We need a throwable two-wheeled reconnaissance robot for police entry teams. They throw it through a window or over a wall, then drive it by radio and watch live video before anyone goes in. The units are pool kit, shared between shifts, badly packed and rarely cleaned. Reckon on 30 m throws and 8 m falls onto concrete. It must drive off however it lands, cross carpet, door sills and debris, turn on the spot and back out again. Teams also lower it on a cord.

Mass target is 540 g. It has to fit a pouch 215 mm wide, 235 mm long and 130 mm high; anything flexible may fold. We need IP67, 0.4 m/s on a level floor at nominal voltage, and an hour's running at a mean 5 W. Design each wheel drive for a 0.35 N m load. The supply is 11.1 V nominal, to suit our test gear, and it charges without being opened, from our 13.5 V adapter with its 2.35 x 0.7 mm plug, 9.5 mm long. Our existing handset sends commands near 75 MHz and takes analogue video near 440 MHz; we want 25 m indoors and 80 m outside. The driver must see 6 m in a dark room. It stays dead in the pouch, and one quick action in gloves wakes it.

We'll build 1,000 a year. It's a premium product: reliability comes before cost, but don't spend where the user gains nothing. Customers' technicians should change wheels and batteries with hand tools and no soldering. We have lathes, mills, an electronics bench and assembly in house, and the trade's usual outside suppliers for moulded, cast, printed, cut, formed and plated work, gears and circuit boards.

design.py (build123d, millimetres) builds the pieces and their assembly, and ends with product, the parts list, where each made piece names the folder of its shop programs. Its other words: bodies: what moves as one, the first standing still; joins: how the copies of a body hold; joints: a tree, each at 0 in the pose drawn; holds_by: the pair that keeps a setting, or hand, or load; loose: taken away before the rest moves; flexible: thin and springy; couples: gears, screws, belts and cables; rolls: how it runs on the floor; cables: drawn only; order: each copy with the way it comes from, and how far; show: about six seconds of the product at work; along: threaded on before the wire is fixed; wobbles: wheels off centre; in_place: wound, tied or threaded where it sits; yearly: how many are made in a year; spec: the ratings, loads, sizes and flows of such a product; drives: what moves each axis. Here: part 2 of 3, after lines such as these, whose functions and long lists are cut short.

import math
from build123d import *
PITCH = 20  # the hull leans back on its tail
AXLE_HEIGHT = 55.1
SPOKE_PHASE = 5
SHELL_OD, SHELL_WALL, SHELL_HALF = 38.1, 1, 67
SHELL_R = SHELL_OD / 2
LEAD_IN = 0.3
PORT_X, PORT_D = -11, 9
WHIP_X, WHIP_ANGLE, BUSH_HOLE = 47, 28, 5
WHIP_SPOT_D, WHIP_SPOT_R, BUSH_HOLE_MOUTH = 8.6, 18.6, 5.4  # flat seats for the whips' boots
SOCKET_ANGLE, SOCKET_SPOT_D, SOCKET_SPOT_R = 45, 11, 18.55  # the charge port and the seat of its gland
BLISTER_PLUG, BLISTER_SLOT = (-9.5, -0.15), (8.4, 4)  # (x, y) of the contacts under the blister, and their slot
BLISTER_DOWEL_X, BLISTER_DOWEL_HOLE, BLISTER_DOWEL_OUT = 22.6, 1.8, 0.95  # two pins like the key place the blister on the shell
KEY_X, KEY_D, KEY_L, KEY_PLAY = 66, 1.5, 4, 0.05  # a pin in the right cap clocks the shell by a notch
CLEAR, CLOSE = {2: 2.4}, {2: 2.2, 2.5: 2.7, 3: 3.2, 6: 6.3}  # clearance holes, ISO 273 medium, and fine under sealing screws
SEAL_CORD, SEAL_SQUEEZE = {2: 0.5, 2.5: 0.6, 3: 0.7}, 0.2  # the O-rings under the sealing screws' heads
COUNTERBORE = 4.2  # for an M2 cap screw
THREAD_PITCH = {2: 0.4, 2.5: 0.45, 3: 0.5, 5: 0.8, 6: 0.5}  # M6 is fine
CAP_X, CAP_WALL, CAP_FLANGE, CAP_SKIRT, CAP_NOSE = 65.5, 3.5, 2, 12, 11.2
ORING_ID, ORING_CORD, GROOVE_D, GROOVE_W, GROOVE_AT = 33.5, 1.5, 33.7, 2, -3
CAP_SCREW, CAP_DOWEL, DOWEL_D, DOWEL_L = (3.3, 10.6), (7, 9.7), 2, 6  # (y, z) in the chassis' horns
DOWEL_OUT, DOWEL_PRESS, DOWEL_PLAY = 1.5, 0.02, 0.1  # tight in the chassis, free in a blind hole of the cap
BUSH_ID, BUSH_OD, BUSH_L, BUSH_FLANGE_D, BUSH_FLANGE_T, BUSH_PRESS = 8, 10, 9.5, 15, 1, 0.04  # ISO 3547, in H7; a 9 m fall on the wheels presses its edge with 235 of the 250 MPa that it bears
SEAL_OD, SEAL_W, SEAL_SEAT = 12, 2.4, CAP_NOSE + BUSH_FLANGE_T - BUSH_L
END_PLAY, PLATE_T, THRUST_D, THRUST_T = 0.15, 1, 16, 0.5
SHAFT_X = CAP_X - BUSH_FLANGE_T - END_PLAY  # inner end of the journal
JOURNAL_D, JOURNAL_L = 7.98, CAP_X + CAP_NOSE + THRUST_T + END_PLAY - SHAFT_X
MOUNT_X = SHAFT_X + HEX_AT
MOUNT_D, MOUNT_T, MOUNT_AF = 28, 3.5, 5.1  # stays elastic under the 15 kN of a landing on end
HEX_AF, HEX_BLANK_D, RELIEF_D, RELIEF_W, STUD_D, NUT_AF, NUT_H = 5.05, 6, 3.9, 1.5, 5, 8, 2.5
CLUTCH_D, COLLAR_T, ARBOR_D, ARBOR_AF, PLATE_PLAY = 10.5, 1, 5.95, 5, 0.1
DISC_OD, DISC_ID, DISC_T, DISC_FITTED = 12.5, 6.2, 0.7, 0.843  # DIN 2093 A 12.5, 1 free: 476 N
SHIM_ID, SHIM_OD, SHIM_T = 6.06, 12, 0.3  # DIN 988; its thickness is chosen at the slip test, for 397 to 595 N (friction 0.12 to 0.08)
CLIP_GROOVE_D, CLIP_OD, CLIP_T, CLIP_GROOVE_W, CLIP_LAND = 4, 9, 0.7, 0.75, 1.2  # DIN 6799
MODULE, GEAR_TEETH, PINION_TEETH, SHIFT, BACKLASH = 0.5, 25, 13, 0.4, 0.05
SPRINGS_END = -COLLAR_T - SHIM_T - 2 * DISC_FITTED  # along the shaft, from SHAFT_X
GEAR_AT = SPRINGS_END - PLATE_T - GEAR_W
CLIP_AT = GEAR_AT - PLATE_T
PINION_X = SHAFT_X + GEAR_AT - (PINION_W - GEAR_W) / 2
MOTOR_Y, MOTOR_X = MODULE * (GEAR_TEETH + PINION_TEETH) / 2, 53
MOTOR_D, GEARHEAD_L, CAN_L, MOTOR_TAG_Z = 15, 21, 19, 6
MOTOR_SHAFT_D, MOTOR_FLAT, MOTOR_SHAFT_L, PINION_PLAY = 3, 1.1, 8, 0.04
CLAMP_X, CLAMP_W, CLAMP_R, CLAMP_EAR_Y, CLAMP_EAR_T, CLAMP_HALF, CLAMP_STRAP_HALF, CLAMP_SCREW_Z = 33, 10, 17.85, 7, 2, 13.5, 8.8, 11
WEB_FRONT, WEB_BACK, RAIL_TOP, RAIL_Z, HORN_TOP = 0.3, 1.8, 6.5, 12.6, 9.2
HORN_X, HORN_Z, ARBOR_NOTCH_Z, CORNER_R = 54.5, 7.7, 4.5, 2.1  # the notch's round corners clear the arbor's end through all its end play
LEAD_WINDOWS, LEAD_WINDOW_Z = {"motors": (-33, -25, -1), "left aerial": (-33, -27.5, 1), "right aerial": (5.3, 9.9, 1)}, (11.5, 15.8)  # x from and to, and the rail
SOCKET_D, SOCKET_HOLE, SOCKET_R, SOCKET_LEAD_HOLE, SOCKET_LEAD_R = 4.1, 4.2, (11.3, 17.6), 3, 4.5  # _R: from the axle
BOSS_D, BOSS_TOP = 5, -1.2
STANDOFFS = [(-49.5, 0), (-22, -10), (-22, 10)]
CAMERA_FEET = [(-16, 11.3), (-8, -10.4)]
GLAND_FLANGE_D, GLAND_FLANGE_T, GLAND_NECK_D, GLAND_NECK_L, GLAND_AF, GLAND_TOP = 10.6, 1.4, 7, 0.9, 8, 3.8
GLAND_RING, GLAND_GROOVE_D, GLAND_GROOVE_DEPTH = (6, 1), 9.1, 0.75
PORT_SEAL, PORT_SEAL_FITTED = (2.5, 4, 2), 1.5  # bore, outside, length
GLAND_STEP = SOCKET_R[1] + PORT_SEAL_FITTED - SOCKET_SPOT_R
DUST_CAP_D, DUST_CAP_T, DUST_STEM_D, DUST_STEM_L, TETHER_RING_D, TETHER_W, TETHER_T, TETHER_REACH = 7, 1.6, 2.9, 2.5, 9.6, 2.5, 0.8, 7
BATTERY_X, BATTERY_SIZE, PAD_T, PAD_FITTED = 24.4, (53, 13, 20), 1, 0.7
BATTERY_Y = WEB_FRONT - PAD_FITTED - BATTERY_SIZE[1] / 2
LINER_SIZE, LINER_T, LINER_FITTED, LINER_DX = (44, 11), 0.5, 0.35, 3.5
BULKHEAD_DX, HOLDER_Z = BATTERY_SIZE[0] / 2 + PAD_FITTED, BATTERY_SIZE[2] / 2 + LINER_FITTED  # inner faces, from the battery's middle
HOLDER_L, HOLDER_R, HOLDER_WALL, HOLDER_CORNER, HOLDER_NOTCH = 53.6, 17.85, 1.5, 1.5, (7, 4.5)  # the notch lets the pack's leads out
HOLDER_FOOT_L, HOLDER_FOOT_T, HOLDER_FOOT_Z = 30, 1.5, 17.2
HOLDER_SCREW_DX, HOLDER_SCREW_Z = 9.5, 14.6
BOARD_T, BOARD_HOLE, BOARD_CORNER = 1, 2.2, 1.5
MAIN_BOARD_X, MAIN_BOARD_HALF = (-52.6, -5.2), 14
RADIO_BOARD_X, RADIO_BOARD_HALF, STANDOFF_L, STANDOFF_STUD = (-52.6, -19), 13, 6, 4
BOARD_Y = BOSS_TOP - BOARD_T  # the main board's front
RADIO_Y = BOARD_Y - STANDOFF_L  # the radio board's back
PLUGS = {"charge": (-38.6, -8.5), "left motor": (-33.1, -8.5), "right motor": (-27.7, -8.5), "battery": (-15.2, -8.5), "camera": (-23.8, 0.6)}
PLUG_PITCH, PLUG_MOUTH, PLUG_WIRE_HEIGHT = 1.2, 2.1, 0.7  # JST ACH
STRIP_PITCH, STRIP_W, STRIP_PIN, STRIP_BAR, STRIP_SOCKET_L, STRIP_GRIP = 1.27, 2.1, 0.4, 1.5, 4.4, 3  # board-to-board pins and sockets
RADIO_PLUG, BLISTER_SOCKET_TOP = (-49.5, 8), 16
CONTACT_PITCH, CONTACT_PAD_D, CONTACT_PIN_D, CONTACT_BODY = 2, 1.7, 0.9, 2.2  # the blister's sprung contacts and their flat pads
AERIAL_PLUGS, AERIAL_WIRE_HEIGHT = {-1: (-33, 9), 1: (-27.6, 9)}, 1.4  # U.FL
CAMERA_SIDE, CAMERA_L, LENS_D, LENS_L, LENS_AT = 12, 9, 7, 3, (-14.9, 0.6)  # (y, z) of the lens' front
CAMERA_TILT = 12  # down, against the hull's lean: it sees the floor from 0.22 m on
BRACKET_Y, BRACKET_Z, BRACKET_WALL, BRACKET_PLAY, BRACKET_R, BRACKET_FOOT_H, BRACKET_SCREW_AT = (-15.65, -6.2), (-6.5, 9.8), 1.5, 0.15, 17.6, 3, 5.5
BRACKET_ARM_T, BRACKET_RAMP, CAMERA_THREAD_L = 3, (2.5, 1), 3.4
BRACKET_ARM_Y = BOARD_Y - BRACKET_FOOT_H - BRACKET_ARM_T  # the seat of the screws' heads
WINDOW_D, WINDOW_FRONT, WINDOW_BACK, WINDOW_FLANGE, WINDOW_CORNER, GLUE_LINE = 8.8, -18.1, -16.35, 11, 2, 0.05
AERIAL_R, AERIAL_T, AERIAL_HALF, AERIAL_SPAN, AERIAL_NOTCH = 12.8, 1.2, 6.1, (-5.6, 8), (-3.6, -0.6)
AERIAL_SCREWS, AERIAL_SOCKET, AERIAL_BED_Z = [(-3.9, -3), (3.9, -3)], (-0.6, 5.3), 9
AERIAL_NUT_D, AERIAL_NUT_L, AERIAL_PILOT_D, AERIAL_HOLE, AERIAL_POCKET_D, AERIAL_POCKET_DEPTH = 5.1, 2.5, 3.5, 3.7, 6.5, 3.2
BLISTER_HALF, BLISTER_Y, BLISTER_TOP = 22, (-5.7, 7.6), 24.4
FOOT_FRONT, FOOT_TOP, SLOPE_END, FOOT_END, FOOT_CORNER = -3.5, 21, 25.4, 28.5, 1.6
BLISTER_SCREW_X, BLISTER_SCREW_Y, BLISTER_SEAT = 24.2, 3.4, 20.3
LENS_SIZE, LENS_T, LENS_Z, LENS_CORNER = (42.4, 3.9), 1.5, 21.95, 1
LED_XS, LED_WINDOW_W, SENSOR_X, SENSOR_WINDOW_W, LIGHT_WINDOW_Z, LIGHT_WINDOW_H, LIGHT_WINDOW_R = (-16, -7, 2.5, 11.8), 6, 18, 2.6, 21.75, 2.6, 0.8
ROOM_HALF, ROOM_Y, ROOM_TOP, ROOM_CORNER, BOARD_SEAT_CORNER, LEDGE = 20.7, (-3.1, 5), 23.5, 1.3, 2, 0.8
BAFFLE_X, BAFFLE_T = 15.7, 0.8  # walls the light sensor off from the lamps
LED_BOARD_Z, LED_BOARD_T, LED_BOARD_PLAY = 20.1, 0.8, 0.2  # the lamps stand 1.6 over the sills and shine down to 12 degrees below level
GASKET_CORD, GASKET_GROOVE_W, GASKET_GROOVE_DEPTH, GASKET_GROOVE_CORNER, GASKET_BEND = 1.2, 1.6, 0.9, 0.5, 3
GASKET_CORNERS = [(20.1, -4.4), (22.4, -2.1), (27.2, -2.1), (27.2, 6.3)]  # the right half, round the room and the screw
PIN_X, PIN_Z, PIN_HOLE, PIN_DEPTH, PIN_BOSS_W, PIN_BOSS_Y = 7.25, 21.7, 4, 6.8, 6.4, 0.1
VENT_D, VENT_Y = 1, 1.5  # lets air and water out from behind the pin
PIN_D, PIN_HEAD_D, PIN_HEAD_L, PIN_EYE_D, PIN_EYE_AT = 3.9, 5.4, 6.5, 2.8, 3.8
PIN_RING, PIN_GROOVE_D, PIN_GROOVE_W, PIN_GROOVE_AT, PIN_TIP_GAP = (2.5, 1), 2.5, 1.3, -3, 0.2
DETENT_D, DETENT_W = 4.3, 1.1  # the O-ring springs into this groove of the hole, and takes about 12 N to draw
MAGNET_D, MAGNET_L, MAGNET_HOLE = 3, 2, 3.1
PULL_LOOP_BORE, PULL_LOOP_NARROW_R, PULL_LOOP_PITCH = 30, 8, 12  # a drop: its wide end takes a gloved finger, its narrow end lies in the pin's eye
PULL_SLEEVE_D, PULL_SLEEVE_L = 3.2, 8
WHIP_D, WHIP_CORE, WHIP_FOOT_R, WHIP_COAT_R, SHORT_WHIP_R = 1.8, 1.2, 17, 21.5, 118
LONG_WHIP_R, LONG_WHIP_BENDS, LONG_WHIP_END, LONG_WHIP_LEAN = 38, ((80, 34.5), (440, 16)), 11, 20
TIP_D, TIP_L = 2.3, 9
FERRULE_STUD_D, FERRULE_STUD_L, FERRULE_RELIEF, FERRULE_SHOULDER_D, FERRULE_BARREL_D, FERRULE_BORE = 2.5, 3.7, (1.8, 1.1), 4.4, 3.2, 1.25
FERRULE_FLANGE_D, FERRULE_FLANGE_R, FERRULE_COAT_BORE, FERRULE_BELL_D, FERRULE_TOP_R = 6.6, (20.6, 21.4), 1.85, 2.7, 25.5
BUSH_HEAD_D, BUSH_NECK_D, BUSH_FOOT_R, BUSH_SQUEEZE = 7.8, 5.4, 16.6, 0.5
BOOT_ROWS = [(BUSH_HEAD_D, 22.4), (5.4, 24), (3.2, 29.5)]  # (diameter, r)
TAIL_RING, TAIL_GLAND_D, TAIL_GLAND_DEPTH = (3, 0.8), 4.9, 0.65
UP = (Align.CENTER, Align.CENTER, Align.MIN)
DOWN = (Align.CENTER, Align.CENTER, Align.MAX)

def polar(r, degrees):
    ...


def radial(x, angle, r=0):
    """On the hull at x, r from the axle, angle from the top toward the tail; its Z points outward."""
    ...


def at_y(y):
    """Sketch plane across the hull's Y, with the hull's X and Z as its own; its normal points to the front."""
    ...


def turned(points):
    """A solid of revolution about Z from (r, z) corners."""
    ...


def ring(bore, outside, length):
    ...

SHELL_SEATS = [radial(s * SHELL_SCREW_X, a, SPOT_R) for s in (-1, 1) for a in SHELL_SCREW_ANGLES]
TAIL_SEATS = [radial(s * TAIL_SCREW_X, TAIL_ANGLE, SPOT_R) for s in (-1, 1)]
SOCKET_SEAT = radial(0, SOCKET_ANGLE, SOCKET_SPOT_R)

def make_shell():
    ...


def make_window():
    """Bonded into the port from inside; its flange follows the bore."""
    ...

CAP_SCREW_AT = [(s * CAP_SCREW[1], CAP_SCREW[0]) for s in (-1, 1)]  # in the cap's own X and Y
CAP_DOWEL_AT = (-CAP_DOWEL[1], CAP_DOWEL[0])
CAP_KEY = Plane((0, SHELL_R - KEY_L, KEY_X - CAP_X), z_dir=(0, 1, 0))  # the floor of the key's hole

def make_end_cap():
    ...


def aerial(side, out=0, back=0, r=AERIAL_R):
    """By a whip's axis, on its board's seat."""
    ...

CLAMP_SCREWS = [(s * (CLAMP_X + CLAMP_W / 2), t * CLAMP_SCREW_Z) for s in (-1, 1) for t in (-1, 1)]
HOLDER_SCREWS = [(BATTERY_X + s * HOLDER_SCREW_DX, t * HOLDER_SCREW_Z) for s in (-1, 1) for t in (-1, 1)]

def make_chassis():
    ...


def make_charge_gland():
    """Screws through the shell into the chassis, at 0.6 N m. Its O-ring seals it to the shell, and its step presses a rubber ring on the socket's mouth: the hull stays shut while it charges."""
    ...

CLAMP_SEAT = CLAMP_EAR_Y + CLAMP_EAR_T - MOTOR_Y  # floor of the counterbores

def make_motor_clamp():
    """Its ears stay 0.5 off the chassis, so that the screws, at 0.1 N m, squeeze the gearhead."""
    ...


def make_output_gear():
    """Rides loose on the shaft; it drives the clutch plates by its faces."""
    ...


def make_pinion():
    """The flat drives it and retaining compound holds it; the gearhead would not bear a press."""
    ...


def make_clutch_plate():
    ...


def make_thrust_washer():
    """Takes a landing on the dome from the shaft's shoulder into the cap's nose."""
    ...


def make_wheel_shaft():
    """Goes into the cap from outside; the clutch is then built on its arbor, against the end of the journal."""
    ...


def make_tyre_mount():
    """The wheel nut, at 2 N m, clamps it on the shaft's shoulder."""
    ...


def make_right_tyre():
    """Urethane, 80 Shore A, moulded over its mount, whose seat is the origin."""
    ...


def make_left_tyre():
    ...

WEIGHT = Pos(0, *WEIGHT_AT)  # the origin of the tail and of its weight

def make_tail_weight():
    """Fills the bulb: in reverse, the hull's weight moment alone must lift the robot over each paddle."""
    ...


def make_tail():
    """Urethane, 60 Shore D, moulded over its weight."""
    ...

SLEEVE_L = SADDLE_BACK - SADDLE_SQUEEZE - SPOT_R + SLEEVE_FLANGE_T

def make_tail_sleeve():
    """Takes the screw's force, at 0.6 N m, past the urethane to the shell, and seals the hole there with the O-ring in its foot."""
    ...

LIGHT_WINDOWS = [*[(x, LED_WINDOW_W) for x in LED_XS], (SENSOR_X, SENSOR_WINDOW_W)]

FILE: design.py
def blister_plan():
    with BuildSketch() as plan:
        with Locations((0, BLISTER_Y[1])):
            Rectangle(2 * BLISTER_HALF, BLISTER_Y[1] - BLISTER_Y[0], align=(Align.CENTER, Align.MAX))
            Rectangle(2 * FOOT_END, BLISTER_Y[1] - FOOT_FRONT, align=(Align.CENTER, Align.MAX))
        fillet([v for v in plan.vertices() if abs(v.Y - BLISTER_Y[0]) > 0.1], FOOT_CORNER)
    return plan.sketch


def blister_side():
    """(x, z) of the right half's skyline."""
    return [(BLISTER_HALF, BLISTER_TOP), (SLOPE_END, FOOT_TOP), (FOOT_END + 1, FOOT_TOP)]


def blister_hollow(ledge=0, play=0):
    """A rectangle round the pin's boss; the ledge runs along its ends and its back."""
    half, front, back = ROOM_HALF - ledge - play, ROOM_Y[0] + play, ROOM_Y[1] - ledge - play
    with BuildSketch() as hollow:
        with Locations((0, (front + back) / 2)):
            Rectangle(2 * half, back - front)
        with Locations((PIN_X, PIN_BOSS_Y - play)):
            Rectangle(PIN_BOSS_W + 2 * play, 10, align=(Align.CENTER, Align.MIN), mode=Mode.SUBTRACT)
    return hollow.sketch


def board_seat(play=0):
    hollow = blister_hollow(play=play)
    with BuildSketch() as seat:
        add(hollow)
        fillet([v for v in seat.vertices() if abs(v.X) < BAFFLE_X], ROOM_CORNER)
        fillet([v for v in seat.vertices() if abs(v.X) > BAFFLE_X], BOARD_SEAT_CORNER - play)
    return seat.sketch


def blister_rooms():
    """Over the board: one room for the lamps, and one for the light sensor."""
    hollow = blister_hollow(LEDGE)
    with BuildSketch() as rooms:
        add(hollow)
        with Locations((BAFFLE_X, 0)):
            Rectangle(BAFFLE_T, SHELL_OD, mode=Mode.SUBTRACT)
        fillet(rooms.vertices(), ROOM_CORNER)
    return rooms.sketch


def gasket_loop(wider=0):
    """Sketch of what the gasket's middle line encloses, or a line so far outside it."""
    with BuildSketch() as loop:
        Polygon(*GASKET_CORNERS, *[(-x, y) for x, y in reversed(GASKET_CORNERS)], align=None)
        fillet(loop.vertices(), GASKET_BEND)
        if wider:
            offset(amount=wider)
    return loop.sketch


def over_shell(sketch, height):
    """A sketch on XY, raised to so high over the shell."""
    with BuildPart() as bed:
        extrude(sketch, amount=BLISTER_TOP, dir=(0, 0, 1))
        Cylinder(SHELL_R + height, 2 * FOOT_END, rotation=(0, 90, 0), mode=Mode.INTERSECT)
    return bed.part


BLISTER_DOWELS = [Pos(s * BLISTER_DOWEL_X, 0, SHELL_R - BLISTER_DOWEL_OUT) for s in (-1, 1)]


def make_blister():
    """Its screws draw it metal to metal onto the shell, which squeezes the gasket by 0.3, a quarter; the thinnest cord in the deepest groove keeps 0.17."""
    plan, seat, rooms = blister_plan(), board_seat(), blister_rooms()
    band = over_shell(gasket_loop(GASKET_GROOVE_W / 2) - gasket_loop(-GASKET_GROOVE_W / 2), GASKET_GROOVE_DEPTH)
    with BuildPart() as groove:
        add(band)
        fillet(groove.faces().sort_by(Axis.Z)[-1].edges(), GASKET_GROOVE_CORNER)
    with BuildPart() as blister:
        extrude(plan, amount=BLISTER_TOP)
        with BuildSketch(Plane.XZ):
            side = blister_side()
            Polygon((side[-1][0], 0), *reversed(side), *[(-x, z) for x, z in side], (-side[-1][0], 0), align=None)
        extrude(amount=10, both=True, mode=Mode.INTERSECT)
        with BuildSketch(Plane.YZ):
            Circle(SHELL_R)
            Rectangle(SHELL_OD, SHELL_OD - 6)
        extrude(amount=FOOT_END + 1, both=True, mode=Mode.SUBTRACT)
        add(groove.part, mode=Mode.SUBTRACT)
        extrude(seat, amount=LED_BOARD_Z + LED_BOARD_T, mode=Mode.SUBTRACT)
        extrude(rooms, amount=ROOM_TOP, mode=Mode.SUBTRACT)
        with Locations(*BLISTER_DOWELS):
            Cylinder((KEY_D + KEY_PLAY) / 2, KEY_L, align=UP, mode=Mode.SUBTRACT)
        with BuildSketch(at_y(BLISTER_Y[0])):
            with Locations((0, LENS_Z)):
                RectangleRounded(*LENS_SIZE, LENS_CORNER)
        extrude(amount=-LENS_T - GLUE_LINE, mode=Mode.SUBTRACT)
        with BuildSketch(at_y(BLISTER_Y[0])):
            for x, width in LIGHT_WINDOWS:
                with Locations((x, LIGHT_WINDOW_Z)):
                    RectangleRounded(width, LIGHT_WINDOW_H, LIGHT_WINDOW_R)
        extrude(amount=BLISTER_Y[0] - ROOM_Y[0] - ROOM_CORNER, mode=Mode.SUBTRACT)
        with Locations(*[(s * BLISTER_SCREW_X, BLISTER_SCREW_Y, BLISTER_SEAT) for s in (-1, 1)]):
            Cylinder(CLOSE[2] / 2, 10, mode=Mode.SUBTRACT)
            Cylinder(COUNTERBORE / 2, 10, align=UP, mode=Mode.SUBTRACT)
        with BuildSketch(at_y(BLISTER_Y[1])):
            with Locations((PIN_X, PIN_Z)):
                Circle(PIN_HOLE / 2)
        extrude(amount=PIN_DEPTH, mode=Mode.SUBTRACT)
        chamfer(blister.edges(Select.LAST).filter_by(GeomType.CIRCLE).sort_by(Axis.Y)[-1], LEAD_IN)
        with Locations(Pos(PIN_X, BLISTER_Y[1] + PIN_GROOVE_AT, PIN_Z) * Rot(90, 0, 0)):
            Cylinder(DETENT_D / 2, DETENT_W, mode=Mode.SUBTRACT)
        with Locations((PIN_X, VENT_Y, PIN_Z)):
            Cylinder(VENT_D / 2, 10, align=UP, mode=Mode.SUBTRACT)
    return blister.part


LENS_PLAY = 0.1


def make_blister_lens():
    with BuildPart() as lens:
        with BuildSketch():
            RectangleRounded(LENS_SIZE[0] - 2 * LENS_PLAY, LENS_SIZE[1] - 2 * LENS_PLAY, LENS_CORNER)
        extrude(amount=LENS_T)
    return lens.part


PIN_TIP = PIN_TIP_GAP - PIN_DEPTH


def make_activation_pin():
    """Its magnet holds the robot off; the O-ring in its groove snaps into the blister's."""
    stem, head = PIN_D / 2, PIN_HEAD_D / 2
    with BuildPart() as pin:
        with BuildSketch(Plane.XZ):
            Polygon((0, PIN_TIP + MAGNET_L), (MAGNET_HOLE / 2, PIN_TIP + MAGNET_L), (MAGNET_HOLE / 2, PIN_TIP), (stem - 0.2, PIN_TIP), (stem, PIN_TIP + 0.3), (stem, 0), (head, 0),
                    (head, PIN_HEAD_L - 0.5), (head - 0.5, PIN_HEAD_L), (0, PIN_HEAD_L), align=None)
            with Locations((PIN_GROOVE_D / 2, PIN_GROOVE_AT)):
                Rectangle(1, PIN_GROOVE_W, align=(Align.MIN, Align.CENTER), mode=Mode.SUBTRACT)
        revolve(axis=Axis.Z)
        with Locations((0, 0, PIN_EYE_AT)):
            Cylinder(PIN_EYE_D / 2, 2 * PIN_HEAD_D, rotation=(0, 90, 0), mode=Mode.SUBTRACT)
    return pin.part


# ---------------------------------------------------------------- whips


def whip_path(long):
    """From the axle outward along Z; the long whip bends toward -X."""
    with BuildLine(Plane.XZ) as path:
        last = Line((0, WHIP_FOOT_R), (0, LONG_WHIP_R if long else SHORT_WHIP_R))
        if long:
            (x, z), heading = (0, LONG_WHIP_R), 90
            for radius, angle in LONG_WHIP_BENDS:
                dx, dz = polar(2 * radius * math.sin(math.radians(angle / 2)), heading + angle / 2)
                RadiusArc((x, z), (x + dx, z + dz), -radius)
                x, z, heading = x + dx, z + dz, heading + angle
            PolarLine((x, z), LONG_WHIP_END, heading)
    return path.wire()


def whip(long):
    """Coated wire rope, bared for the crimp only; the long one has taken a set from stowing."""
    path = whip_path(long)
    with BuildPart() as wire:
        with BuildSketch(Plane.XY.offset(WHIP_FOOT_R)):
            Circle(WHIP_D / 2)
        sweep(path=path)
        with BuildSketch(Plane.XY.offset(WHIP_FOOT_R)):
            Circle(WHIP_D)
            Circle(WHIP_CORE / 2, mode=Mode.SUBTRACT)
        extrude(amount=WHIP_COAT_R - WHIP_FOOT_R, mode=Mode.SUBTRACT)
    return wire.part


def make_long_whip():
    return whip(True)


def make_short_whip():
    return whip(False)


def whip_tip(long):
    path = whip_path(long)
    end = max((0, 1), key=lambda t: (path @ t).Z)
    return Location(Plane(path @ end, z_dir=(path % end) * (2 * end - 1)))


FERRULE_R = AERIAL_R + AERIAL_T  # its shoulder sits on the aerial board
FERRULE_BELL_R = FERRULE_TOP_R - (FERRULE_BELL_D - FERRULE_COAT_BORE) / 2 / math.tan(math.radians(30))


def ferrule_sleeve():
    """(r, z) of the outside, from the rubber's foot to the top."""
    barrel, flange, (under, over) = FERRULE_BARREL_D / 2, FERRULE_FLANGE_D / 2, FERRULE_FLANGE_R
    return [(FERRULE_SHOULDER_D / 2, BUSH_FOOT_R), (barrel, BUSH_FOOT_R), (barrel, under), (flange, under), (flange, over), (barrel, over), (barrel, FERRULE_TOP_R), (FERRULE_BELL_D / 2, FERRULE_TOP_R)]


def make_whip_ferrule():
    """z from the axle. Crimped on the bare rope under the flange; the coat runs 4 into it through a bell mouth, so the whip has no soft place to fold at.
    It screws into the aerial board's nut, which anchors and feeds the whip."""
    stud, bore, coat, (relief_d, relief_w) = FERRULE_STUD_D / 2, FERRULE_BORE / 2, FERRULE_COAT_BORE / 2, FERRULE_RELIEF
    tip = FERRULE_R - FERRULE_STUD_L
    return turned([(0, tip), (stud - LEAD_IN, tip), (stud, tip + LEAD_IN), (stud, FERRULE_R - relief_w), (relief_d / 2, FERRULE_R - relief_w), (relief_d / 2, FERRULE_R), (FERRULE_SHOULDER_D / 2, FERRULE_R),
                   *ferrule_sleeve(), (coat, FERRULE_BELL_R), (coat, WHIP_COAT_R), (bore, WHIP_COAT_R), (bore, WHIP_FOOT_R), (0, WHIP_FOOT_R)])


def make_whip_bush():
    """z from the axle. A tapered boot, 70 Shore A, vulcanised on ferrule and coat; the whip is screwed in by its head, finger tight, with silicone grease.
    The ferrule's flange squeezes the head by a fifth onto the shell's flat seat, which seals however the neck lies in its hole."""
    neck, seat, wire = BUSH_NECK_D / 2, WHIP_SPOT_R - BUSH_SQUEEZE, WHIP_D / 2
    return turned([*reversed(ferrule_sleeve()), (neck, seat - 0.4), (neck, seat), (BUSH_HEAD_D / 2, seat), *[(d / 2, r) for d, r in BOOT_ROWS], (wire, BOOT_ROWS[-1][1]), (wire, FERRULE_BELL_R)])


# ---------------------------------------------------------------- battery holder and boards

HOLDER_HEIGHT = BATTERY_SIZE[1] + 2 * PAD_FITTED  # inside, over the web
PAD_SIZE, END_PAD_SIZE, PAD_CORNER = (BATTERY_SIZE[0] - 2, BATTERY_SIZE[2] - 2.5), (BATTERY_SIZE[2], BATTERY_SIZE[1]), 2
HOLDER_SIDE_Z = HOLDER_Z + HOLDER_WALL


def holder_plan():
    with BuildSketch() as plan:
        Rectangle(HOLDER_L, 2 * HOLDER_SIDE_Z)
        RectangleRounded(HOLDER_FOOT_L, 2 * HOLDER_FOOT_Z, CORNER_R)
        fillet([v for v in plan.vertices() if math.dist((abs(v.X), abs(v.Y)), (HOLDER_FOOT_L / 2, HOLDER_SIDE_Z)) < 0.01], CORNER_R)
    return plan.sketch


def make_battery_holder():
    """An arch on z = 0. Its crown lies 0.2 under the shell from bulkhead to bulkhead, and takes a blow on the tube past the pouch into the chassis."""
    plan = holder_plan()
    with BuildPart() as holder:
        Box(HOLDER_L, 2 * HOLDER_SIDE_Z, SHELL_R, align=UP)
        extrude(plan, amount=HOLDER_FOOT_T)
        with Locations((0, 0, WEB_FRONT)):
            Cylinder(HOLDER_R, HOLDER_L, rotation=(0, 90, 0), mode=Mode.INTERSECT)
        with BuildSketch(Plane.YZ):
            RectangleRounded(2 * HOLDER_Z, 2 * HOLDER_HEIGHT, HOLDER_CORNER)
        extrude(amount=HOLDER_L / 2, both=True, mode=Mode.SUBTRACT)
        with Locations((-HOLDER_L / 2, 0, 0)):
            Box(2 * HOLDER_NOTCH[0], SHELL_OD, HOLDER_NOTCH[1], align=UP, mode=Mode.SUBTRACT)
        with GridLocations(2 * HOLDER_SCREW_DX, 2 * HOLDER_SCREW_Z, 2, 2):
            Cylinder(CLOSE[2] / 2, HOLDER_FOOT_T, align=UP, mode=Mode.SUBTRACT)
    return holder.part


def foam(size, thickness):
    with BuildPart() as pad:
        with BuildSketch():
            RectangleRounded(*size, PAD_CORNER)
        extrude(amount=thickness)
    return pad.part


def make_battery_pad():
    return foam(PAD_SIZE, PAD_T)


def make_battery_end_pad():
    """Covers the pouch's whole end, against a bulkhead."""
    return foam(END_PAD_SIZE, PAD_T)


def make_battery_liner():
    """Lies between the pouch and each side of the holder, from the leads on."""
    return foam(LINER_SIZE, LINER_T)


def board(span, half, holes):
    with BuildPart() as plate:
        with BuildSketch():
            with Locations((sum(span) / 2, 0)):
                RectangleRounded(span[1] - span[0], 2 * half, BOARD_CORNER)
            with Locations(*holes):
                Circle(BOARD_HOLE / 2, mode=Mode.SUBTRACT)
        extrude(amount=BOARD_T)
    return plate.part


def make_main_board():
    return board(MAIN_BOARD_X, MAIN_BOARD_HALF, STANDOFFS + CAMERA_FEET)


def make_radio_board():
    return board(RADIO_BOARD_X, RADIO_BOARD_HALF, STANDOFFS)


def aerial_board(side):
    """Carries a whip's nut and its matching parts; the notch clears the motor clamp."""
    (front, back), (notch_out, notch_back) = AERIAL_SPAN, AERIAL_NOTCH
    corners = [(-AERIAL_HALF, front), (AERIAL_HALF, front), (AERIAL_HALF, back), (notch_out, back), (notch_out, notch_back), (-AERIAL_HALF, notch_back)]
    with BuildPart() as plate:
        with BuildSketch():
            Polygon(*[(side * out, y) for out, y in corners[::side]], align=None)
            fillet(vertices(), 0.8)
            Circle(AERIAL_HOLE / 2, mode=Mode.SUBTRACT)
            with Locations(*AERIAL_SCREWS):
                Circle(BOARD_HOLE / 2, mode=Mode.SUBTRACT)
        extrude(amount=AERIAL_T)
    return plate.part


def make_left_aerial_board():
    return aerial_board(-1)


def make_right_aerial_board():
    return aerial_board(1)


def make_blister_board():
    outline = board_seat(LED_BOARD_PLAY)
    with BuildPart() as plate:
        extrude(outline, amount=LED_BOARD_T)
    return plate.part


CAMERA = Pos(PORT_X, *LENS_AT) * Rot(CAMERA_TILT, 0, 0)  # at the lens' front, looking along -Y
BRACKET_SEAT = CAMERA * Pos(0, BRACKET_SCREW_AT, CAMERA_SIDE / 2 + BRACKET_WALL)


def make_camera_bracket():
    """Centres the lens on the port and tips it down; the window, coming with the shell from the left, passes 0.7 in front of it. The side at the bulkhead is open."""
    (front, back), (bottom, top), pocket = BRACKET_Y, BRACKET_Z, CAMERA_SIDE + 2 * BRACKET_PLAY
    left, right = PORT_X - pocket / 2 - BRACKET_WALL, PORT_X + CAMERA_SIDE / 2
    with BuildPart() as bracket:
        with BuildSketch(at_y(back)):
            Polygon((left, bottom), (right, bottom), (right, top), (left, top), align=None)
        extrude(amount=back - front)
        with BuildSketch():
            Polygon((left, front), (left + BRACKET_RAMP[0], front), (left, front + BRACKET_RAMP[1]), align=None)
        extrude(amount=SHELL_R, both=True, mode=Mode.SUBTRACT)
        with BuildSketch(at_y(BOARD_Y - BRACKET_FOOT_H)):  # an arm to each foot
            for x, z in CAMERA_FEET:
                with Locations((x, z / 2)):
                    SlotCenterToCenter(abs(z), BOSS_D, rotation=90)
        extrude(amount=BRACKET_ARM_T)
        with BuildSketch(at_y(BOARD_Y)):
            with Locations(*CAMERA_FEET):
                Circle(BOSS_D / 2)
        extrude(amount=BRACKET_FOOT_H)
        with Locations((PORT_X, 0, 0)):
            Cylinder(BRACKET_R, SHELL_OD, rotation=(0, 90, 0), mode=Mode.INTERSECT)
        with Locations(CAMERA * Rot(-90, 0, 0)):
            Cylinder(LENS_D / 2 + BRACKET_PLAY, 2 * LENS_L + 1, mode=Mode.SUBTRACT)
            with Locations((0, BRACKET_PLAY, LENS_L)):
                Box(pocket, pocket, CAMERA_L + 0.5, align=UP, mode=Mode.SUBTRACT)
        with Locations(*[Pos(x, BRACKET_ARM_Y, z) * Rot(90, 0, 0) for x, z in CAMERA_FEET]):  # the screws clamp arm and foot together
            Cylinder(CLEAR[2] / 2, SHELL_R, mode=Mode.SUBTRACT)
            Cylinder(COUNTERBORE / 2, SHELL_R, align=UP, mode=Mode.SUBTRACT)
        with Locations(BRACKET_SEAT):
            Cylinder(CLEAR[2] / 2, 2 * BRACKET_WALL + 1, mode=Mode.SUBTRACT)
            Cylinder(COUNTERBORE / 2, 3, align=UP, mode=Mode.SUBTRACT)
    return bracket.part


# ---------------------------------------------------------------- bought parts


def screw(d, length, head_d, head_h, key, domed=False, sealing=False):
    with BuildPart() as part:
        with BuildSketch(Plane.XZ):
            with BuildLine():
                rim = (head_d / 2, head_h * (0.2 if domed else 0.9))
                top = (0.65 * key if domed else head_d / 2 - 0.1 * head_h, head_h)
                Polyline(top, (0, head_h), (0, -length), (0.38 * d, -length), (d / 2, 0.12 * d - length), (d / 2, 0), (head_d / 2, 0), rim)
                SagittaArc(top, rim, 0.05 * d) if domed else Line(top, rim)
            make_face()
        revolve(axis=Axis.Z)
        with BuildSketch(Plane.XY.offset(head_h)):
            RegularPolygon(key / 2, 6, major_radius=False)
        extrude(amount=-0.55 * head_h, mode=Mode.SUBTRACT)
        if sealing:
            with BuildSketch():
                Circle(d / 2 + 1.25 * SEAL_CORD[d])
                Circle(d / 2, mode=Mode.SUBTRACT)
            extrude(amount=(1 - SEAL_SQUEEZE) * SEAL_CORD[d], mode=Mode.SUBTRACT)
    return part.part


def screw_seal(d):
    """The O-ring in the groove under a sealing screw's head."""
    with BuildPart() as part:
        with Locations((0, 0, (1 - SEAL_SQUEEZE) * SEAL_CORD[d] / 2)):
            Torus((d + SEAL_CORD[d]) / 2, SEAL_CORD[d] / 2)
    return part.part


def cap_screw(d, length, sealing=False):
    """ISO 4762."""
    head, key = {2: (3.8, 1.5), 2.5: (4.5, 2), 3: (5.5, 2.5)}[d]
    return screw(d, length, head, d, key, sealing=sealing)


def make_shell_screw():
    """ISO 7380 M3 x 4, sealing."""
    return screw(3, 4, 5.7, 1.65, 2, domed=True, sealing=True)


def make_dust_cap():
    """On the gland's top, with its tether's ring round the gland's neck."""
    low = GLAND_FLANGE_T + (GLAND_NECK_L - TETHER_T) / 2 - GLAND_TOP
    height = DUST_CAP_T - low
    with BuildPart() as cap:
        with BuildSketch(Plane.XZ):
            with Locations((0, low + height / 2)):
                SlotCenterToCenter(2 * TETHER_REACH, height)
                SlotCenterToCenter(2 * TETHER_REACH, height - 2 * TETHER_T, mode=Mode.SUBTRACT)
            split(bisect_by=Plane.YZ, keep=Keep.BOTTOM)
        extrude(amount=TETHER_W / 2, both=True)
        with Locations((0, 0, low)):
            Cylinder(TETHER_RING_D / 2, TETHER_T, align=UP)
            Cylinder(GLAND_NECK_D / 2, TETHER_T, align=UP, mode=Mode.SUBTRACT)
        Cylinder(DUST_CAP_D / 2, DUST_CAP_T, align=UP)
        Cylinder(DUST_STEM_D / 2, DUST_STEM_L, align=DOWN)
    return cap.part


def make_wheel_nut():
    """ISO 4035 M5."""
    with BuildPart() as nut:
        with BuildSketch():
            RegularPolygon(NUT_AF / 2, 6, major_radius=False)
        extrude(amount=NUT_H)
        with BuildSketch(Plane.XZ):
            Polygon((STUD_D / 2, 0), (NUT_AF / 2, 0), (NUT_AF / 2 + NUT_H / 2, NUT_H / 2), (NUT_AF / 2, NUT_H), (STUD_D / 2, NUT_H), align=None)
        revolve(axis=Axis.Z, mode=Mode.INTERSECT)
    return nut.part


def make_e_clip():
    with BuildPart() as clip:
        with BuildSketch():
            Circle(CLIP_OD / 2)
            Circle(CLIP_GROOVE_D / 2, mode=Mode.SUBTRACT)
            Polygon((0, -1.67), (1.25, -1.67), (5, -2.75), (5, 2.75), (1.25, 1.67), (0, 1.67), align=None, mode=Mode.SUBTRACT)
        extrude(amount=CLIP_T)
    return clip.part


def make_disc_spring():
    """As squeezed in the clutch."""
    return turned([(DISC_OD / 2, 0), (DISC_OD / 2, DISC_T), (DISC_ID / 2, DISC_FITTED), (DISC_ID / 2, DISC_FITTED - DISC_T)])


def make_flanged_bush():
    bore, body, flange, end = BUSH_ID / 2, (BUSH_OD + BUSH_PRESS) / 2, BUSH_FLANGE_D / 2, BUSH_FLANGE_T - BUSH_L
    with BuildPart() as bush:
        with BuildSketch(Plane.XZ) as section:
            Polygon((bore, end), (body - 0.2, end), (body, end + 0.6), (body, 0), (flange, 0), (flange, BUSH_FLANGE_T), (bore, BUSH_FLANGE_T), align=None)
            fillet(section.vertices().sort_by_distance((bore, BUSH_FLANGE_T, 0))[0], 0.9 * BUSH_FLANGE_T)
        revolve(axis=Axis.Z)
    return bush.part


def make_shaft_seal():
    """A PTFE U-cup, open to the outside; its spring presses the lips into shaft and seat."""
    lip, heel = JOURNAL_D / 2 - 0.02, SEAL_OD / 2 + 0.03
    return turned([(lip + 0.15, 0), (heel - LEAD_IN, 0), (heel, LEAD_IN), (heel, SEAL_W), (heel - 0.5, SEAL_W), (heel - 0.5, 1), (lip + 0.5, 1), (lip + 0.5, SEAL_W), (lip + 0.15, SEAL_W), (lip, SEAL_W - 0.4), (lip, 1.2)])


def o_ring(bore, cord):
    with BuildPart() as part:
        Torus((bore + cord) / 2, cord / 2)
    return part.part


def make_blister_gasket():
    """An O-ring 37.5 x 1.2, as it lies in the blister's groove."""
    path = over_shell(gasket_loop(), GASKET_GROOVE_DEPTH / 2).faces().sort_by(Axis.Z)[-1].outer_wire()
    with BuildPart() as cord:
        with BuildSketch(Plane(path @ 0, z_dir=path % 0)):
            Circle(GASKET_CORD / 2)
        sweep(path=path)
    return cord.part


def pin(d, length):
    with BuildPart() as part:
        Cylinder(d / 2, length, align=UP)
        chamfer(part.edges().filter_by(GeomType.CIRCLE), 0.1 * d)
    return part.part


def make_gearmotor():
    """Front face on z = 0: 69:1 planetary head, brushed motor, two solder tags."""
    with BuildPart() as motor:
        Cylinder(MOTOR_D / 2, GEARHEAD_L, align=DOWN)
        Cylinder(MOTOR_D / 2 - 0.1, GEARHEAD_L + CAN_L, align=DOWN)
        Cylinder(3, 1.5, align=UP)
        with Locations((0, 0, -4)):
            Cylinder(MOTOR_SHAFT_D / 2 + 0.02, 6, align=UP, mode=Mode.SUBTRACT)
        with Locations(*[(s * MOTOR_TAG_Z, 0, -GEARHEAD_L - CAN_L) for s in (-1, 1)]):
            Box(0.4, 1.6, 2, align=DOWN)
    return motor.part


def make_motor_shaft():
    with BuildPart() as shaft:
        with Locations((0, 0, -4)):
            Cylinder(MOTOR_SHAFT_D / 2, MOTOR_SHAFT_L + 4, align=UP)
        with Locations((MOTOR_FLAT + 1, 0, PINION_X - MOTOR_X)):
            Box(2, MOTOR_SHAFT_D, MOTOR_SHAFT_L, align=UP, mode=Mode.SUBTRACT)
    return shaft.part


def make_battery():
    with BuildPart() as pack:
        Box(*BATTERY_SIZE)
        fillet(pack.edges(), 1.2)
    return pack.part


def make_camera():
    """Its lens' front lies on y = 0; a tapped hole in its top holds it."""
    with BuildPart() as camera:
        with BuildSketch(at_y(CAMERA_L)):
            RectangleRounded(CAMERA_SIDE, CAMERA_SIDE, 1)
        extrude(amount=CAMERA_L - LENS_L)
        with BuildSketch(at_y(LENS_L)):
            Circle(LENS_D / 2)
        extrude(amount=LENS_L)
        with Locations(at_y(0)):
            Cone(1.2, LENS_D / 2 - 0.8, 0.8, align=DOWN, mode=Mode.SUBTRACT)
        with Locations((0, BRACKET_SCREW_AT, CAMERA_SIDE / 2)):
            Cylinder(2 / 2, CAMERA_THREAD_L, align=DOWN, mode=Mode.SUBTRACT)
    return camera.part


def socket_strip(ways):
    """Its mouth lies on z = 0; each way has a funnel."""
    with BuildPart() as strip:
        Box(ways * STRIP_PITCH + STRIP_PIN, STRIP_W, STRIP_SOCKET_L, align=DOWN)
        with GridLocations(STRIP_PITCH, 0, ways, 1):
            Box(STRIP_PIN + 0.05, STRIP_PIN + 0.05, STRIP_GRIP + 0.6, align=DOWN, mode=Mode.SUBTRACT)
            Cone(STRIP_PIN / 2, STRIP_PITCH / 2 - 0.05, 0.5, align=DOWN, mode=Mode.SUBTRACT)
    return strip.part

def pin_strip(ways, length):
    """Hangs under a board at z = 0."""
    with BuildPart() as strip:
        Box(ways * STRIP_PITCH, STRIP_W, STRIP_BAR, align=DOWN)
        with GridLocations(STRIP_PITCH, 0, ways, 1):
            Box(STRIP_PIN, STRIP_PIN, length, align=DOWN)
    return strip.part


def make_blister_socket():
    """Three flat pads on z = 0; they take the contacts up to 0.85 off centre."""
    with BuildPart() as target:
        with Locations((0, 0, -0.1)):
            Box(3 * CONTACT_PITCH, STRIP_W, STRIP_SOCKET_L - 0.1, align=DOWN)
        with GridLocations(CONTACT_PITCH, 0, 3, 1):
            Cylinder(CONTACT_PAD_D / 2, 0.1, align=DOWN)
    return target.part


def make_blister_plug():
    """Hangs under its board at z = 0; the plungers are drawn as fitted, pushed in by half their stroke."""
    with BuildPart() as plug:
        with GridLocations(CONTACT_PITCH, 0, 3, 1):
            Cylinder(CONTACT_PIN_D / 2, LED_BOARD_Z - BLISTER_SOCKET_TOP, align=DOWN)
        fillet(plug.edges().group_by(Axis.Z)[0], 0.35)
        Box(3 * CONTACT_PITCH, STRIP_W, CONTACT_BODY, align=DOWN)
    return plug.part


def make_aerial_nut():
    """Soldered under its board, with the pilot in the hole: a pull on the whip presses it against the board."""
    bore, body, pilot, top = FERRULE_STUD_D / 2, AERIAL_NUT_D / 2, AERIAL_PILOT_D / 2, AERIAL_T - 0.1
    return turned([(bore, -AERIAL_NUT_L), (body, -AERIAL_NUT_L), (body, 0), (pilot, 0), (pilot, top), (bore + LEAD_IN, top), (bore, top - LEAD_IN)])


def make_standoff():
    with BuildPart() as standoff:
        with BuildSketch():
            RegularPolygon(4 / 2, 6, major_radius=False)
        extrude(amount=STANDOFF_L)
        Cylinder(2 / 2, STANDOFF_STUD, align=DOWN)
        with Locations((0, 0, STANDOFF_L)):
            Cylinder(2 / 2, 4.5, align=DOWN, mode=Mode.SUBTRACT)
    return standoff.part


SOCKET_L = SOCKET_R[1] - SOCKET_R[0]


def make_charge_socket():
    """Closed at the back, which lies on z = 0 and is bonded to the floor of its hole."""
    body = SOCKET_D / 2
    return turned([(0, 0), (body - LEAD_IN, 0), (body, LEAD_IN), (body, SOCKET_L), (1.25, SOCKET_L), (1.25, 1.3), (0.35, 1.3), (0.35, SOCKET_L - 0.6), (0, SOCKET_L - 0.6)])


def make_whip_tip():
    with BuildPart() as tip:
        with Locations((0, 0, 0.8)):
            Cylinder(TIP_D / 2, TIP_L, align=DOWN)
        fillet(tip.edges().group_by(Axis.Z)[-1], 0.7)
        Cylinder(WHIP_D / 2, TIP_L, align=DOWN, mode=Mode.SUBTRACT)
    return tip.part


def make_pull_loop():
    """Coated wire rope on z = 0, closed by a crimped sleeve; the middle of its narrow end is the origin."""
    narrow, wide = PULL_LOOP_NARROW_R, (PULL_LOOP_BORE + WHIP_D) / 2
    lean, end = math.degrees(math.asin((wide - narrow) / PULL_LOOP_PITCH)), narrow + PULL_LOOP_PITCH + wide
    (x1, y1), (x2, y2) = polar(narrow, -lean), polar(wide, -lean)
    y1, y2 = y1 + narrow, y2 + narrow + PULL_LOOP_PITCH
    with BuildPart() as core:
        with BuildSketch():
            with BuildLine():
                ThreePointArc((-x1, y1), (0, 0), (x1, y1))
                Line((x1, y1), (x2, y2))
                ThreePointArc((x2, y2), (0, end), (-x2, y2))
                Line((-x2, y2), (-x1, y1))
            make_face()
        extrude(amount=-1)
    path = core.part.faces().sort_by(Axis.Z)[-1].outer_wire()
    with BuildPart() as loop:
        with BuildSketch(Plane(path @ 0, z_dir=path % 0)):
            Circle(WHIP_D / 2)
        sweep(path=path)
        with Locations((0, end, 0)):
            Cylinder(PULL_SLEEVE_D / 2, PULL_SLEEVE_L, rotation=(0, 90, 0))
    return loop.part


# ---------------------------------------------------------------- places

HULL = Pos(0, 0, AXLE_HEIGHT) * Rot(-PITCH, 0, 0)
SIDES = (-1, 1)  # left and right, seen from the front


def axle(side, x, turn=0, y=0):
    """On the axle, or y behind it, x out from the middle; Z points outward."""
    return HULL * Rot(0, 90 - 90 * side, 0) * Pos(x, y, 0) * Rot(0, 90, 0) * Rot(0, 0, turn)


def wheel(side, x):
    return axle(side, x, side * (PITCH - SPOKE_PHASE))


def forward(x, y, z):
    """In the hull, Z toward the camera's view; X and Y are the hull's X and Z."""
    return HULL * Pos(x, y, z) * Rot(90, 0, 0)


def backward(x, y, z):
    return HULL * Pos(x, y, z) * Rot(-90, 0, 0)


FLIP = Rot(180, 0, 0)
WHIPS = {-1: HULL * radial(-WHIP_X, WHIP_ANGLE), 1: HULL * radial(WHIP_X, WHIP_ANGLE) * Rot(0, 0, -LONG_WHIP_LEAN)}
PIN = backward(PIN_X, BLISTER_Y[1], PIN_Z)
CAP_SEATS = [axle(s, CAP_X + CAP_WALL) * Pos(*at) for s in SIDES for at in CAP_SCREW_AT]
BLISTER_SEATS = [HULL * Pos(s * BLISTER_SCREW_X, BLISTER_SCREW_Y, BLISTER_SEAT) for s in SIDES]
BATTERY = HULL * Pos(BATTERY_X, BATTERY_Y, 0)
LINERS = [BATTERY * Rot(turn, 0, 0) * Pos(LINER_DX, 0, HOLDER_Z - LINER_T) for turn in (180, 0)]
END_PADS = [BATTERY * Rot(0, s * 90, 0) * Pos(0, 0, BULKHEAD_DX - PAD_T) for s in SIDES]
TAIL_SCREWS = [HULL * seat * Pos(0, 0, SLEEVE_L) for seat in TAIL_SEATS]
RADIO_SOCKET, RADIO_PINS = (forward(RADIO_PLUG[0], y, RADIO_PLUG[1]) * Rot(0, 0, 90) for y in (BOARD_Y - STRIP_SOCKET_L, RADIO_Y))

if __name__ == "__main__":
    end_cap, flanged_bush, seal = make_end_cap(), make_flanged_bush(), make_shaft_seal()
    shaft, plate, gear, disc, clip = make_wheel_shaft(), make_clutch_plate(), make_output_gear(), make_disc_spring(), make_e_clip()
    motor, motor_shaft, pinion, clamp = make_gearmotor(), make_motor_shaft(), make_pinion(), make_motor_clamp()
    mount, thrust_washer, nut, whip_bush, whip_cap = make_tyre_mount(), make_thrust_washer(), make_wheel_nut(), make_whip_bush(), make_whip_tip()
    pad, end_pad, liner, ferrule, aerial_nut, sleeve = make_battery_pad(), make_battery_end_pad(), make_battery_liner(), make_whip_ferrule(), make_aerial_nut(), make_tail_sleeve()
    m2x4, m2x5, m2x6, m2x10, standoff = cap_screw(2, 4), cap_screw(2, 5), cap_screw(2, 6), cap_screw(2, 10), make_standoff()
    shell_screw, sealing_m3x10, sealing_m25x8, sealing_m2x6 = make_shell_screw(), cap_screw(3, 10, sealing=True), cap_screw(2.5, 8, sealing=True), cap_screw(2, 6, sealing=True)
    assembly = Compound(children=[
        HULL * make_shell(),  # Shell-1
        HULL * make_chassis(),  # Chassis-1
        HULL * Pos(PORT_X, 0, 0) * make_window(),  # Camera window-1
        *[HULL * seat * shell_screw for seat in SHELL_SEATS],  # Shell screw
        *[HULL * seat * screw_seal(3) for seat in SHELL_SEATS],  # Shell screw seal
        *[axle(s, CAP_X) * end_cap for s in SIDES],  # End cap
        *[axle(s, CAP_X + GROOVE_AT) * o_ring(ORING_ID, ORING_CORD) for s in SIDES],  # Cap O-ring
        *[seat * sealing_m25x8 for seat in CAP_SEATS],  # Cap screw
        *[seat * screw_seal(2.5) for seat in CAP_SEATS],  # Cap screw seal
        *[axle(s, CAP_X + DOWEL_OUT - DOWEL_L) * Pos(*CAP_DOWEL_AT) * pin(DOWEL_D, DOWEL_L) for s in SIDES],  # Cap dowel
        axle(1, CAP_X) * Location(CAP_KEY) * pin(KEY_D, KEY_L),  # Shell key-1
        *[axle(s, CAP_X) * FLIP * flanged_bush for s in SIDES],  # Flanged bush
        *[axle(s, CAP_X + CAP_NOSE - SEAL_SEAT) * seal for s in SIDES],  # Shaft seal
        *[axle(s, MOTOR_X, y=MOTOR_Y) * motor for s in SIDES],  # Gearmotor
        *[axle(s, MOTOR_X, -90, MOTOR_Y) * motor_shaft for s in SIDES],  # Motor shaft
        *[axle(s, PINION_X, -90, MOTOR_Y) * pinion for s in SIDES],  # Pinion
        *[axle(s, CLAMP_X, y=MOTOR_Y) * clamp for s in SIDES],  # Motor clamp
        *[backward(x, MOTOR_Y + CLAMP_SEAT, z) * m2x5 for x, z in CLAMP_SCREWS],  # Clamp screw
        *[wheel(s, SHAFT_X) * shaft for s in SIDES],  # Wheel shaft
        *[wheel(s, SHAFT_X - COLLAR_T) * ring(SHIM_ID, SHIM_OD, COLLAR_T) for s in SIDES],  # Clutch collar
        *[wheel(s, SHAFT_X - COLLAR_T - SHIM_T) * ring(SHIM_ID, SHIM_OD, SHIM_T) for s in SIDES],  # Clutch shim
        *[wheel(s, SHAFT_X + SPRINGS_END + DISC_FITTED) * turn * disc for s in SIDES for turn in (Location(), FLIP)],  # Disc spring
        *[wheel(s, SHAFT_X + at) * plate for s in SIDES for at in (SPRINGS_END - PLATE_T, CLIP_AT)],  # Clutch plate
        *[axle(s, SHAFT_X + GEAR_AT, 90 + 180 / GEAR_TEETH) * gear for s in SIDES],  # Output gear
        *[axle(s, SHAFT_X + CLIP_AT - CLIP_T, -90) * clip for s in SIDES],  # Clutch clip
        *[wheel(s, SHAFT_X + JOURNAL_L - THRUST_T) * thrust_washer for s in SIDES],  # Thrust washer
        *[wheel(s, MOUNT_X) * mount for s in SIDES],  # Tyre mount
        wheel(-1, MOUNT_X) * make_left_tyre(),  # Left tyre-1
        wheel(1, MOUNT_X) * make_right_tyre(),  # Right tyre-1
        *[wheel(s, MOUNT_X + MOUNT_T) * nut for s in SIDES],  # Wheel nut
        *[forward(BATTERY_X, y, 0) * pad for y in (WEB_FRONT, WEB_FRONT - HOLDER_HEIGHT + PAD_T)],  # Battery pad
        BATTERY * make_battery(),  # Battery-1
        *[place * liner for place in LINERS],  # Battery liner
        *[place * end_pad for place in END_PADS],  # Battery end pad
        forward(BATTERY_X, WEB_FRONT, 0) * make_battery_holder(),  # Battery holder-1
        *[forward(x, WEB_FRONT - HOLDER_FOOT_T, z) * m2x6 for x, z in HOLDER_SCREWS],  # Holder screw
        forward(0, BOSS_TOP, 0) * make_main_board(),  # Main board-1
        RADIO_SOCKET * socket_strip(4),  # Radio socket-1
        HULL * Pos(*BLISTER_PLUG, BLISTER_SOCKET_TOP) * make_blister_socket(),  # Blister socket-1
        *[forward(x, BOARD_Y, z) * standoff for x, z in STANDOFFS],  # Standoff
        forward(0, RADIO_Y, 0) * make_radio_board(),  # Radio board-1
        RADIO_PINS * pin_strip(4, STANDOFF_L - STRIP_SOCKET_L + STRIP_GRIP),  # Radio plug-1
        *[forward(x, RADIO_Y - BOARD_T, z) * m2x4 for x, z in STANDOFFS],  # Board screw
        HULL * aerial(-1) * make_left_aerial_board(),  # Left aerial board-1
        HULL * aerial(1) * make_right_aerial_board(),  # Right aerial board-1
        *[HULL * aerial(s) * aerial_nut for s in SIDES],  # Aerial nut
        *[HULL * aerial(s, *at, FERRULE_R) * m2x4 for s in SIDES for at in AERIAL_SCREWS],  # Aerial screw
        HULL * make_camera_bracket(),  # Camera bracket-1
        HULL * CAMERA * make_camera(),  # Camera-1
        HULL * BRACKET_SEAT * m2x4,  # Bracket screw-1
        *[forward(x, BRACKET_ARM_Y, z) * m2x10 for x, z in CAMERA_FEET],  # Camera screw
        HULL * radial(0, SOCKET_ANGLE, SOCKET_R[0]) * make_charge_socket(),  # Charge socket-1
        HULL * SOCKET_SEAT * make_charge_gland(),  # Charge gland-1
        HULL * SOCKET_SEAT * Pos(0, 0, GLAND_GROOVE_DEPTH / 2) * o_ring(*GLAND_RING),  # Gland O-ring-1
        HULL * SOCKET_SEAT * Pos(0, 0, GLAND_STEP - (PORT_SEAL_FITTED + PORT_SEAL[2]) / 2) * ring(*PORT_SEAL),  # Socket seal-1
        HULL * SOCKET_SEAT * Pos(0, 0, GLAND_TOP) * make_dust_cap(),  # Dust cap-1
        HULL * make_blister(),  # Blister-1
        HULL * make_blister_gasket(),  # Blister gasket-1
        *[HULL * place * pin(KEY_D, KEY_L) for place in BLISTER_DOWELS],  # Blister dowel
        forward(0, BLISTER_Y[0] + LENS_T, LENS_Z) * make_blister_lens(),  # Blister lens-1
        HULL * Pos(0, 0, LED_BOARD_Z) * make_blister_board(),  # Blister board-1
        HULL * Pos(*BLISTER_PLUG, LED_BOARD_Z) * make_blister_plug(),  # Blister plug-1
        *[seat * sealing_m2x6 for seat in BLISTER_SEATS],  # Blister screw
        *[seat * screw_seal(2) for seat in BLISTER_SEATS],  # Blister screw seal
        PIN * make_activation_pin(),  # Activation pin-1
        PIN * Pos(0, 0, PIN_TIP) * pin(MAGNET_D, MAGNET_L),  # Pin magnet-1
        PIN * Pos(0, 0, PIN_GROOVE_AT) * o_ring(*PIN_RING),  # Pin O-ring-1
        PIN * Pos(0, 0, PIN_EYE_AT - 0.3) * Rot(90, 0, 0) * make_pull_loop(),  # Pull loop-1
        WHIPS[-1] * make_short_whip(),  # Short whip-1
        WHIPS[1] * make_long_whip(),  # Long whip-1
        *[WHIPS[s] * whip_bush for s in SIDES],  # Whip bush
        *[WHIPS[s] * ferrule for s in SIDES],  # Whip ferrule
        *[WHIPS[s] * whip_tip(s > 0) * whip_cap for s in SIDES],  # Whip tip
        HULL * WEIGHT * make_tail(),  # Tail-1
        HULL * WEIGHT * make_tail_weight(),  # Tail weight-1
        *[HULL * seat * sleeve for seat in TAIL_SEATS],  # Tail sleeve
        *[HULL * seat * Pos(0, 0, TAIL_GLAND_DEPTH / 2) * o_ring(*TAIL_RING) for seat in TAIL_SEATS],  # Tail O-ring
        *[seat * sealing_m3x10 for seat in TAIL_SCREWS],  # Tail screw
        *[seat * screw_seal(3) for seat in TAIL_SCREWS],  # Tail screw seal
    ])


# ---------------------------------------------------------------- product


def point(x, y, z):
    """A point of the hull, in the product's frame."""
    return [round(v, 3) for v in (HULL * Pos(x, y, z)).position]


def way(x, y, z):
    return [round(v, 5) for v in (Rot(-PITCH, 0, 0) * Pos(Vector(x, y, z).normalized())).position]


def copies(name, *numbers):
    return [f"{name}-{n}" for n in numbers]


def made(folder, material, finish, **more):
    return {"folder": folder, "material": material, "finish": finish, **more}


def thread(d, start, end, male=False):
    return {"male": male, "d": d, "pitch": THREAD_PITCH[d], "from": list(start), "to": list(end)}


def sealing_screw(name, head, d, length, grams, finish):
    """The two pieces of a screw that is sold with an O-ring under its head."""
    bought = f"self-sealing {head} screw M{d} x {length}, stainless, with O-ring"
    return {name: {"bought": bought, "material": "stainless steel A2", "finish": finish, "grams": grams, "threads": [thread(d, (0, 0, 0), (0, 0, -length), male=True)]},
            f"{name} seal": {"bought": bought, "material": "silicone", "finish": "black rubber", "grams": 0.01}}


def strip(kind):
    return {"bought": f"surface-mount {kind}, 1.27 pitch, 1 A", "material": "LCP", "finish": "black plastic", "grams": 0.06}


def lead(d, colour, *corners):
    """A cable in the hull from corner to corner, each rounded to a little over three diameters."""
    points = [Vector(corner) for corner in corners]
    runs = [(b - a).normalized() for a, b in zip(points, points[1:])]
    through = [(points[0], runs[0])]
    for corner, before, after in zip(points[1:], runs, runs[1:]):
        back = 3.1 * d * math.tan(math.radians(before.get_angle(after) / 2))
        through += [(corner - before * back, before), (corner + after * back, after)]
    through.append((points[-1], runs[-1]))
    return {"d": d, "finish": f"{colour} plastic", "through": [["hull", point(*at), way(*run)] for at, run in through]}


WIRE, RIBBON, COAX = 0.7, 0.6, 0.81  # AWG 28, the ribbon's thickness and micro coax
WIRE_Y, REAR_Y, TAG_X = BOARD_Y - PLUG_WIRE_HEIGHT, 3.6, MOTOR_X - GEARHEAD_L - CAN_L - 1.5


def from_plug(name, pin, z):
    """Out of a plug and down past the main board's edge to z; pins count from the plug's middle."""
    x = PLUGS[name][0] + pin * PLUG_PITCH
    return (x, WIRE_Y, PLUGS[name][1] - PLUG_MOUTH), (x, WIRE_Y, z)


def to_rear(name, pin, lane, to_x):
    """From a plug through the lower rail's window, and in one of six lanes along the web."""
    x, z, lane_z = LEAD_WINDOWS["motors"][0] + 1.8 + 0.9 * lane, 0.5 - LEAD_WINDOW_Z[1], -6.9 - 0.8 * lane
    return *from_plug(name, pin, z), (x, -WEB_FRONT, z), (x, REAR_Y, z), (x, REAR_Y, lane_z), (to_x, REAR_Y, lane_z)


def battery_lead(colour, pin):
    """Under the bulkhead into the pack's side."""
    z, x = -MAIN_BOARD_HALF - 1.3 + 0.8 * pin, BATTERY_X - BATTERY_SIZE[0] / 2 + 4 - pin * PLUG_PITCH
    return lead(WIRE, colour, *from_plug("battery", pin, z), (x, WIRE_Y, z), (x, WIRE_Y, -BATTERY_SIZE[2] / 2))


def motor_leads(name, side, lane):
    """To the lower tag, and between the posts to the upper one."""
    lower, upper = to_rear(name, -0.5, lane, side * TAG_X), to_rear(name, 0.5, lane + 1, side * 3)
    rise = lambda corners: (*corners, (corners[-1][0], MOTOR_Y, corners[-1][2]))
    return [lead(WIRE, "red", *rise(lower), (side * TAG_X, MOTOR_Y, -MOTOR_TAG_Z)),
            lead(WIRE, "black", *rise(upper), (side * 3, MOTOR_Y, 2), (side * 7, MOTOR_Y, MOTOR_TAG_Z), (side * TAG_X, MOTOR_Y, MOTOR_TAG_Z))]


def charge_lead(colour, pin, lane):
    x = -0.8 * pin
    return lead(WIRE, colour, *to_rear("charge", pin, lane, x), (x, REAR_Y, REAR_Y), radial(x, SOCKET_ANGLE, SOCKET_R[0]).position)


def camera_lead():
    """With slack behind the camera; its plug is pressed in beside the bracket."""
    (x, z), end = PLUGS["camera"], (CAMERA * Pos(0, CAMERA_L, CAMERA_SIDE / 4)).position
    return lead(RIBBON, "grey", (x + PLUG_MOUTH, WIRE_Y, z), (x + 2 * PLUG_MOUTH, WIRE_Y, z), (PORT_X - 5, end.Y + 2, end.Z), end + (0, 2, 0), end)


def aerial_lead(side):
    """From the radio board's outer face through a window of the upper rail, and over the motor clamp's ear to the aerial board."""
    (x, z), y, over = AERIAL_PLUGS[side], RADIO_Y - BOARD_T - AERIAL_WIRE_HEIGHT, LEAD_WINDOW_Z[1] - 0.9
    window = sum(LEAD_WINDOWS["right aerial" if side > 0 else "left aerial"][:2]) / 2
    end = aerial(side, AERIAL_SOCKET[0] - 1, AERIAL_SOCKET[1], FERRULE_R + AERIAL_WIRE_HEIGHT).position
    along = [(x, -4, over)] if side > 0 else []
    return lead(COAX, "grey", (x, y, z + 1), (x, y, RADIO_BOARD_HALF + 0.6), *along, (window, -4, over), (window, RAIL_TOP + 1, over), (window, end.Y, end.Z), end)


def harness():
    """Every lead lies on the chassis and is plugged in before the shell goes on; a bead of silicone beds it in each window, whose edges are tumbled round."""
    return [
        *[battery_lead(colour, pin) for colour, pin in (("black", -1), ("yellow", 0), ("red", 1))],
        charge_lead("red", -0.5, 0), charge_lead("black", 0.5, 1),
        *motor_leads("left motor", -1, 2), *motor_leads("right motor", 1, 4),
        camera_lead(),
        *[aerial_lead(side) for side in SIDES],
    ]


FRONT, BACK, TOP = way(0, -1, 0), way(0, 1, 0), way(0, 0, 1)
NAMES = {1: "left", 2: "right"}
OUT = {1: [-1, 0, 0], 2: [1, 0, 0]}
IN = {1: [1, 0, 0], 2: [-1, 0, 0]}
TYRES = {1: "Left tyre-1", 2: "Right tyre-1"}
WHIP_NAMES = {1: "Short whip-1", 2: "Long whip-1"}
AERIAL_BOARDS = {1: "Left aerial board-1", 2: "Right aerial board-1"}
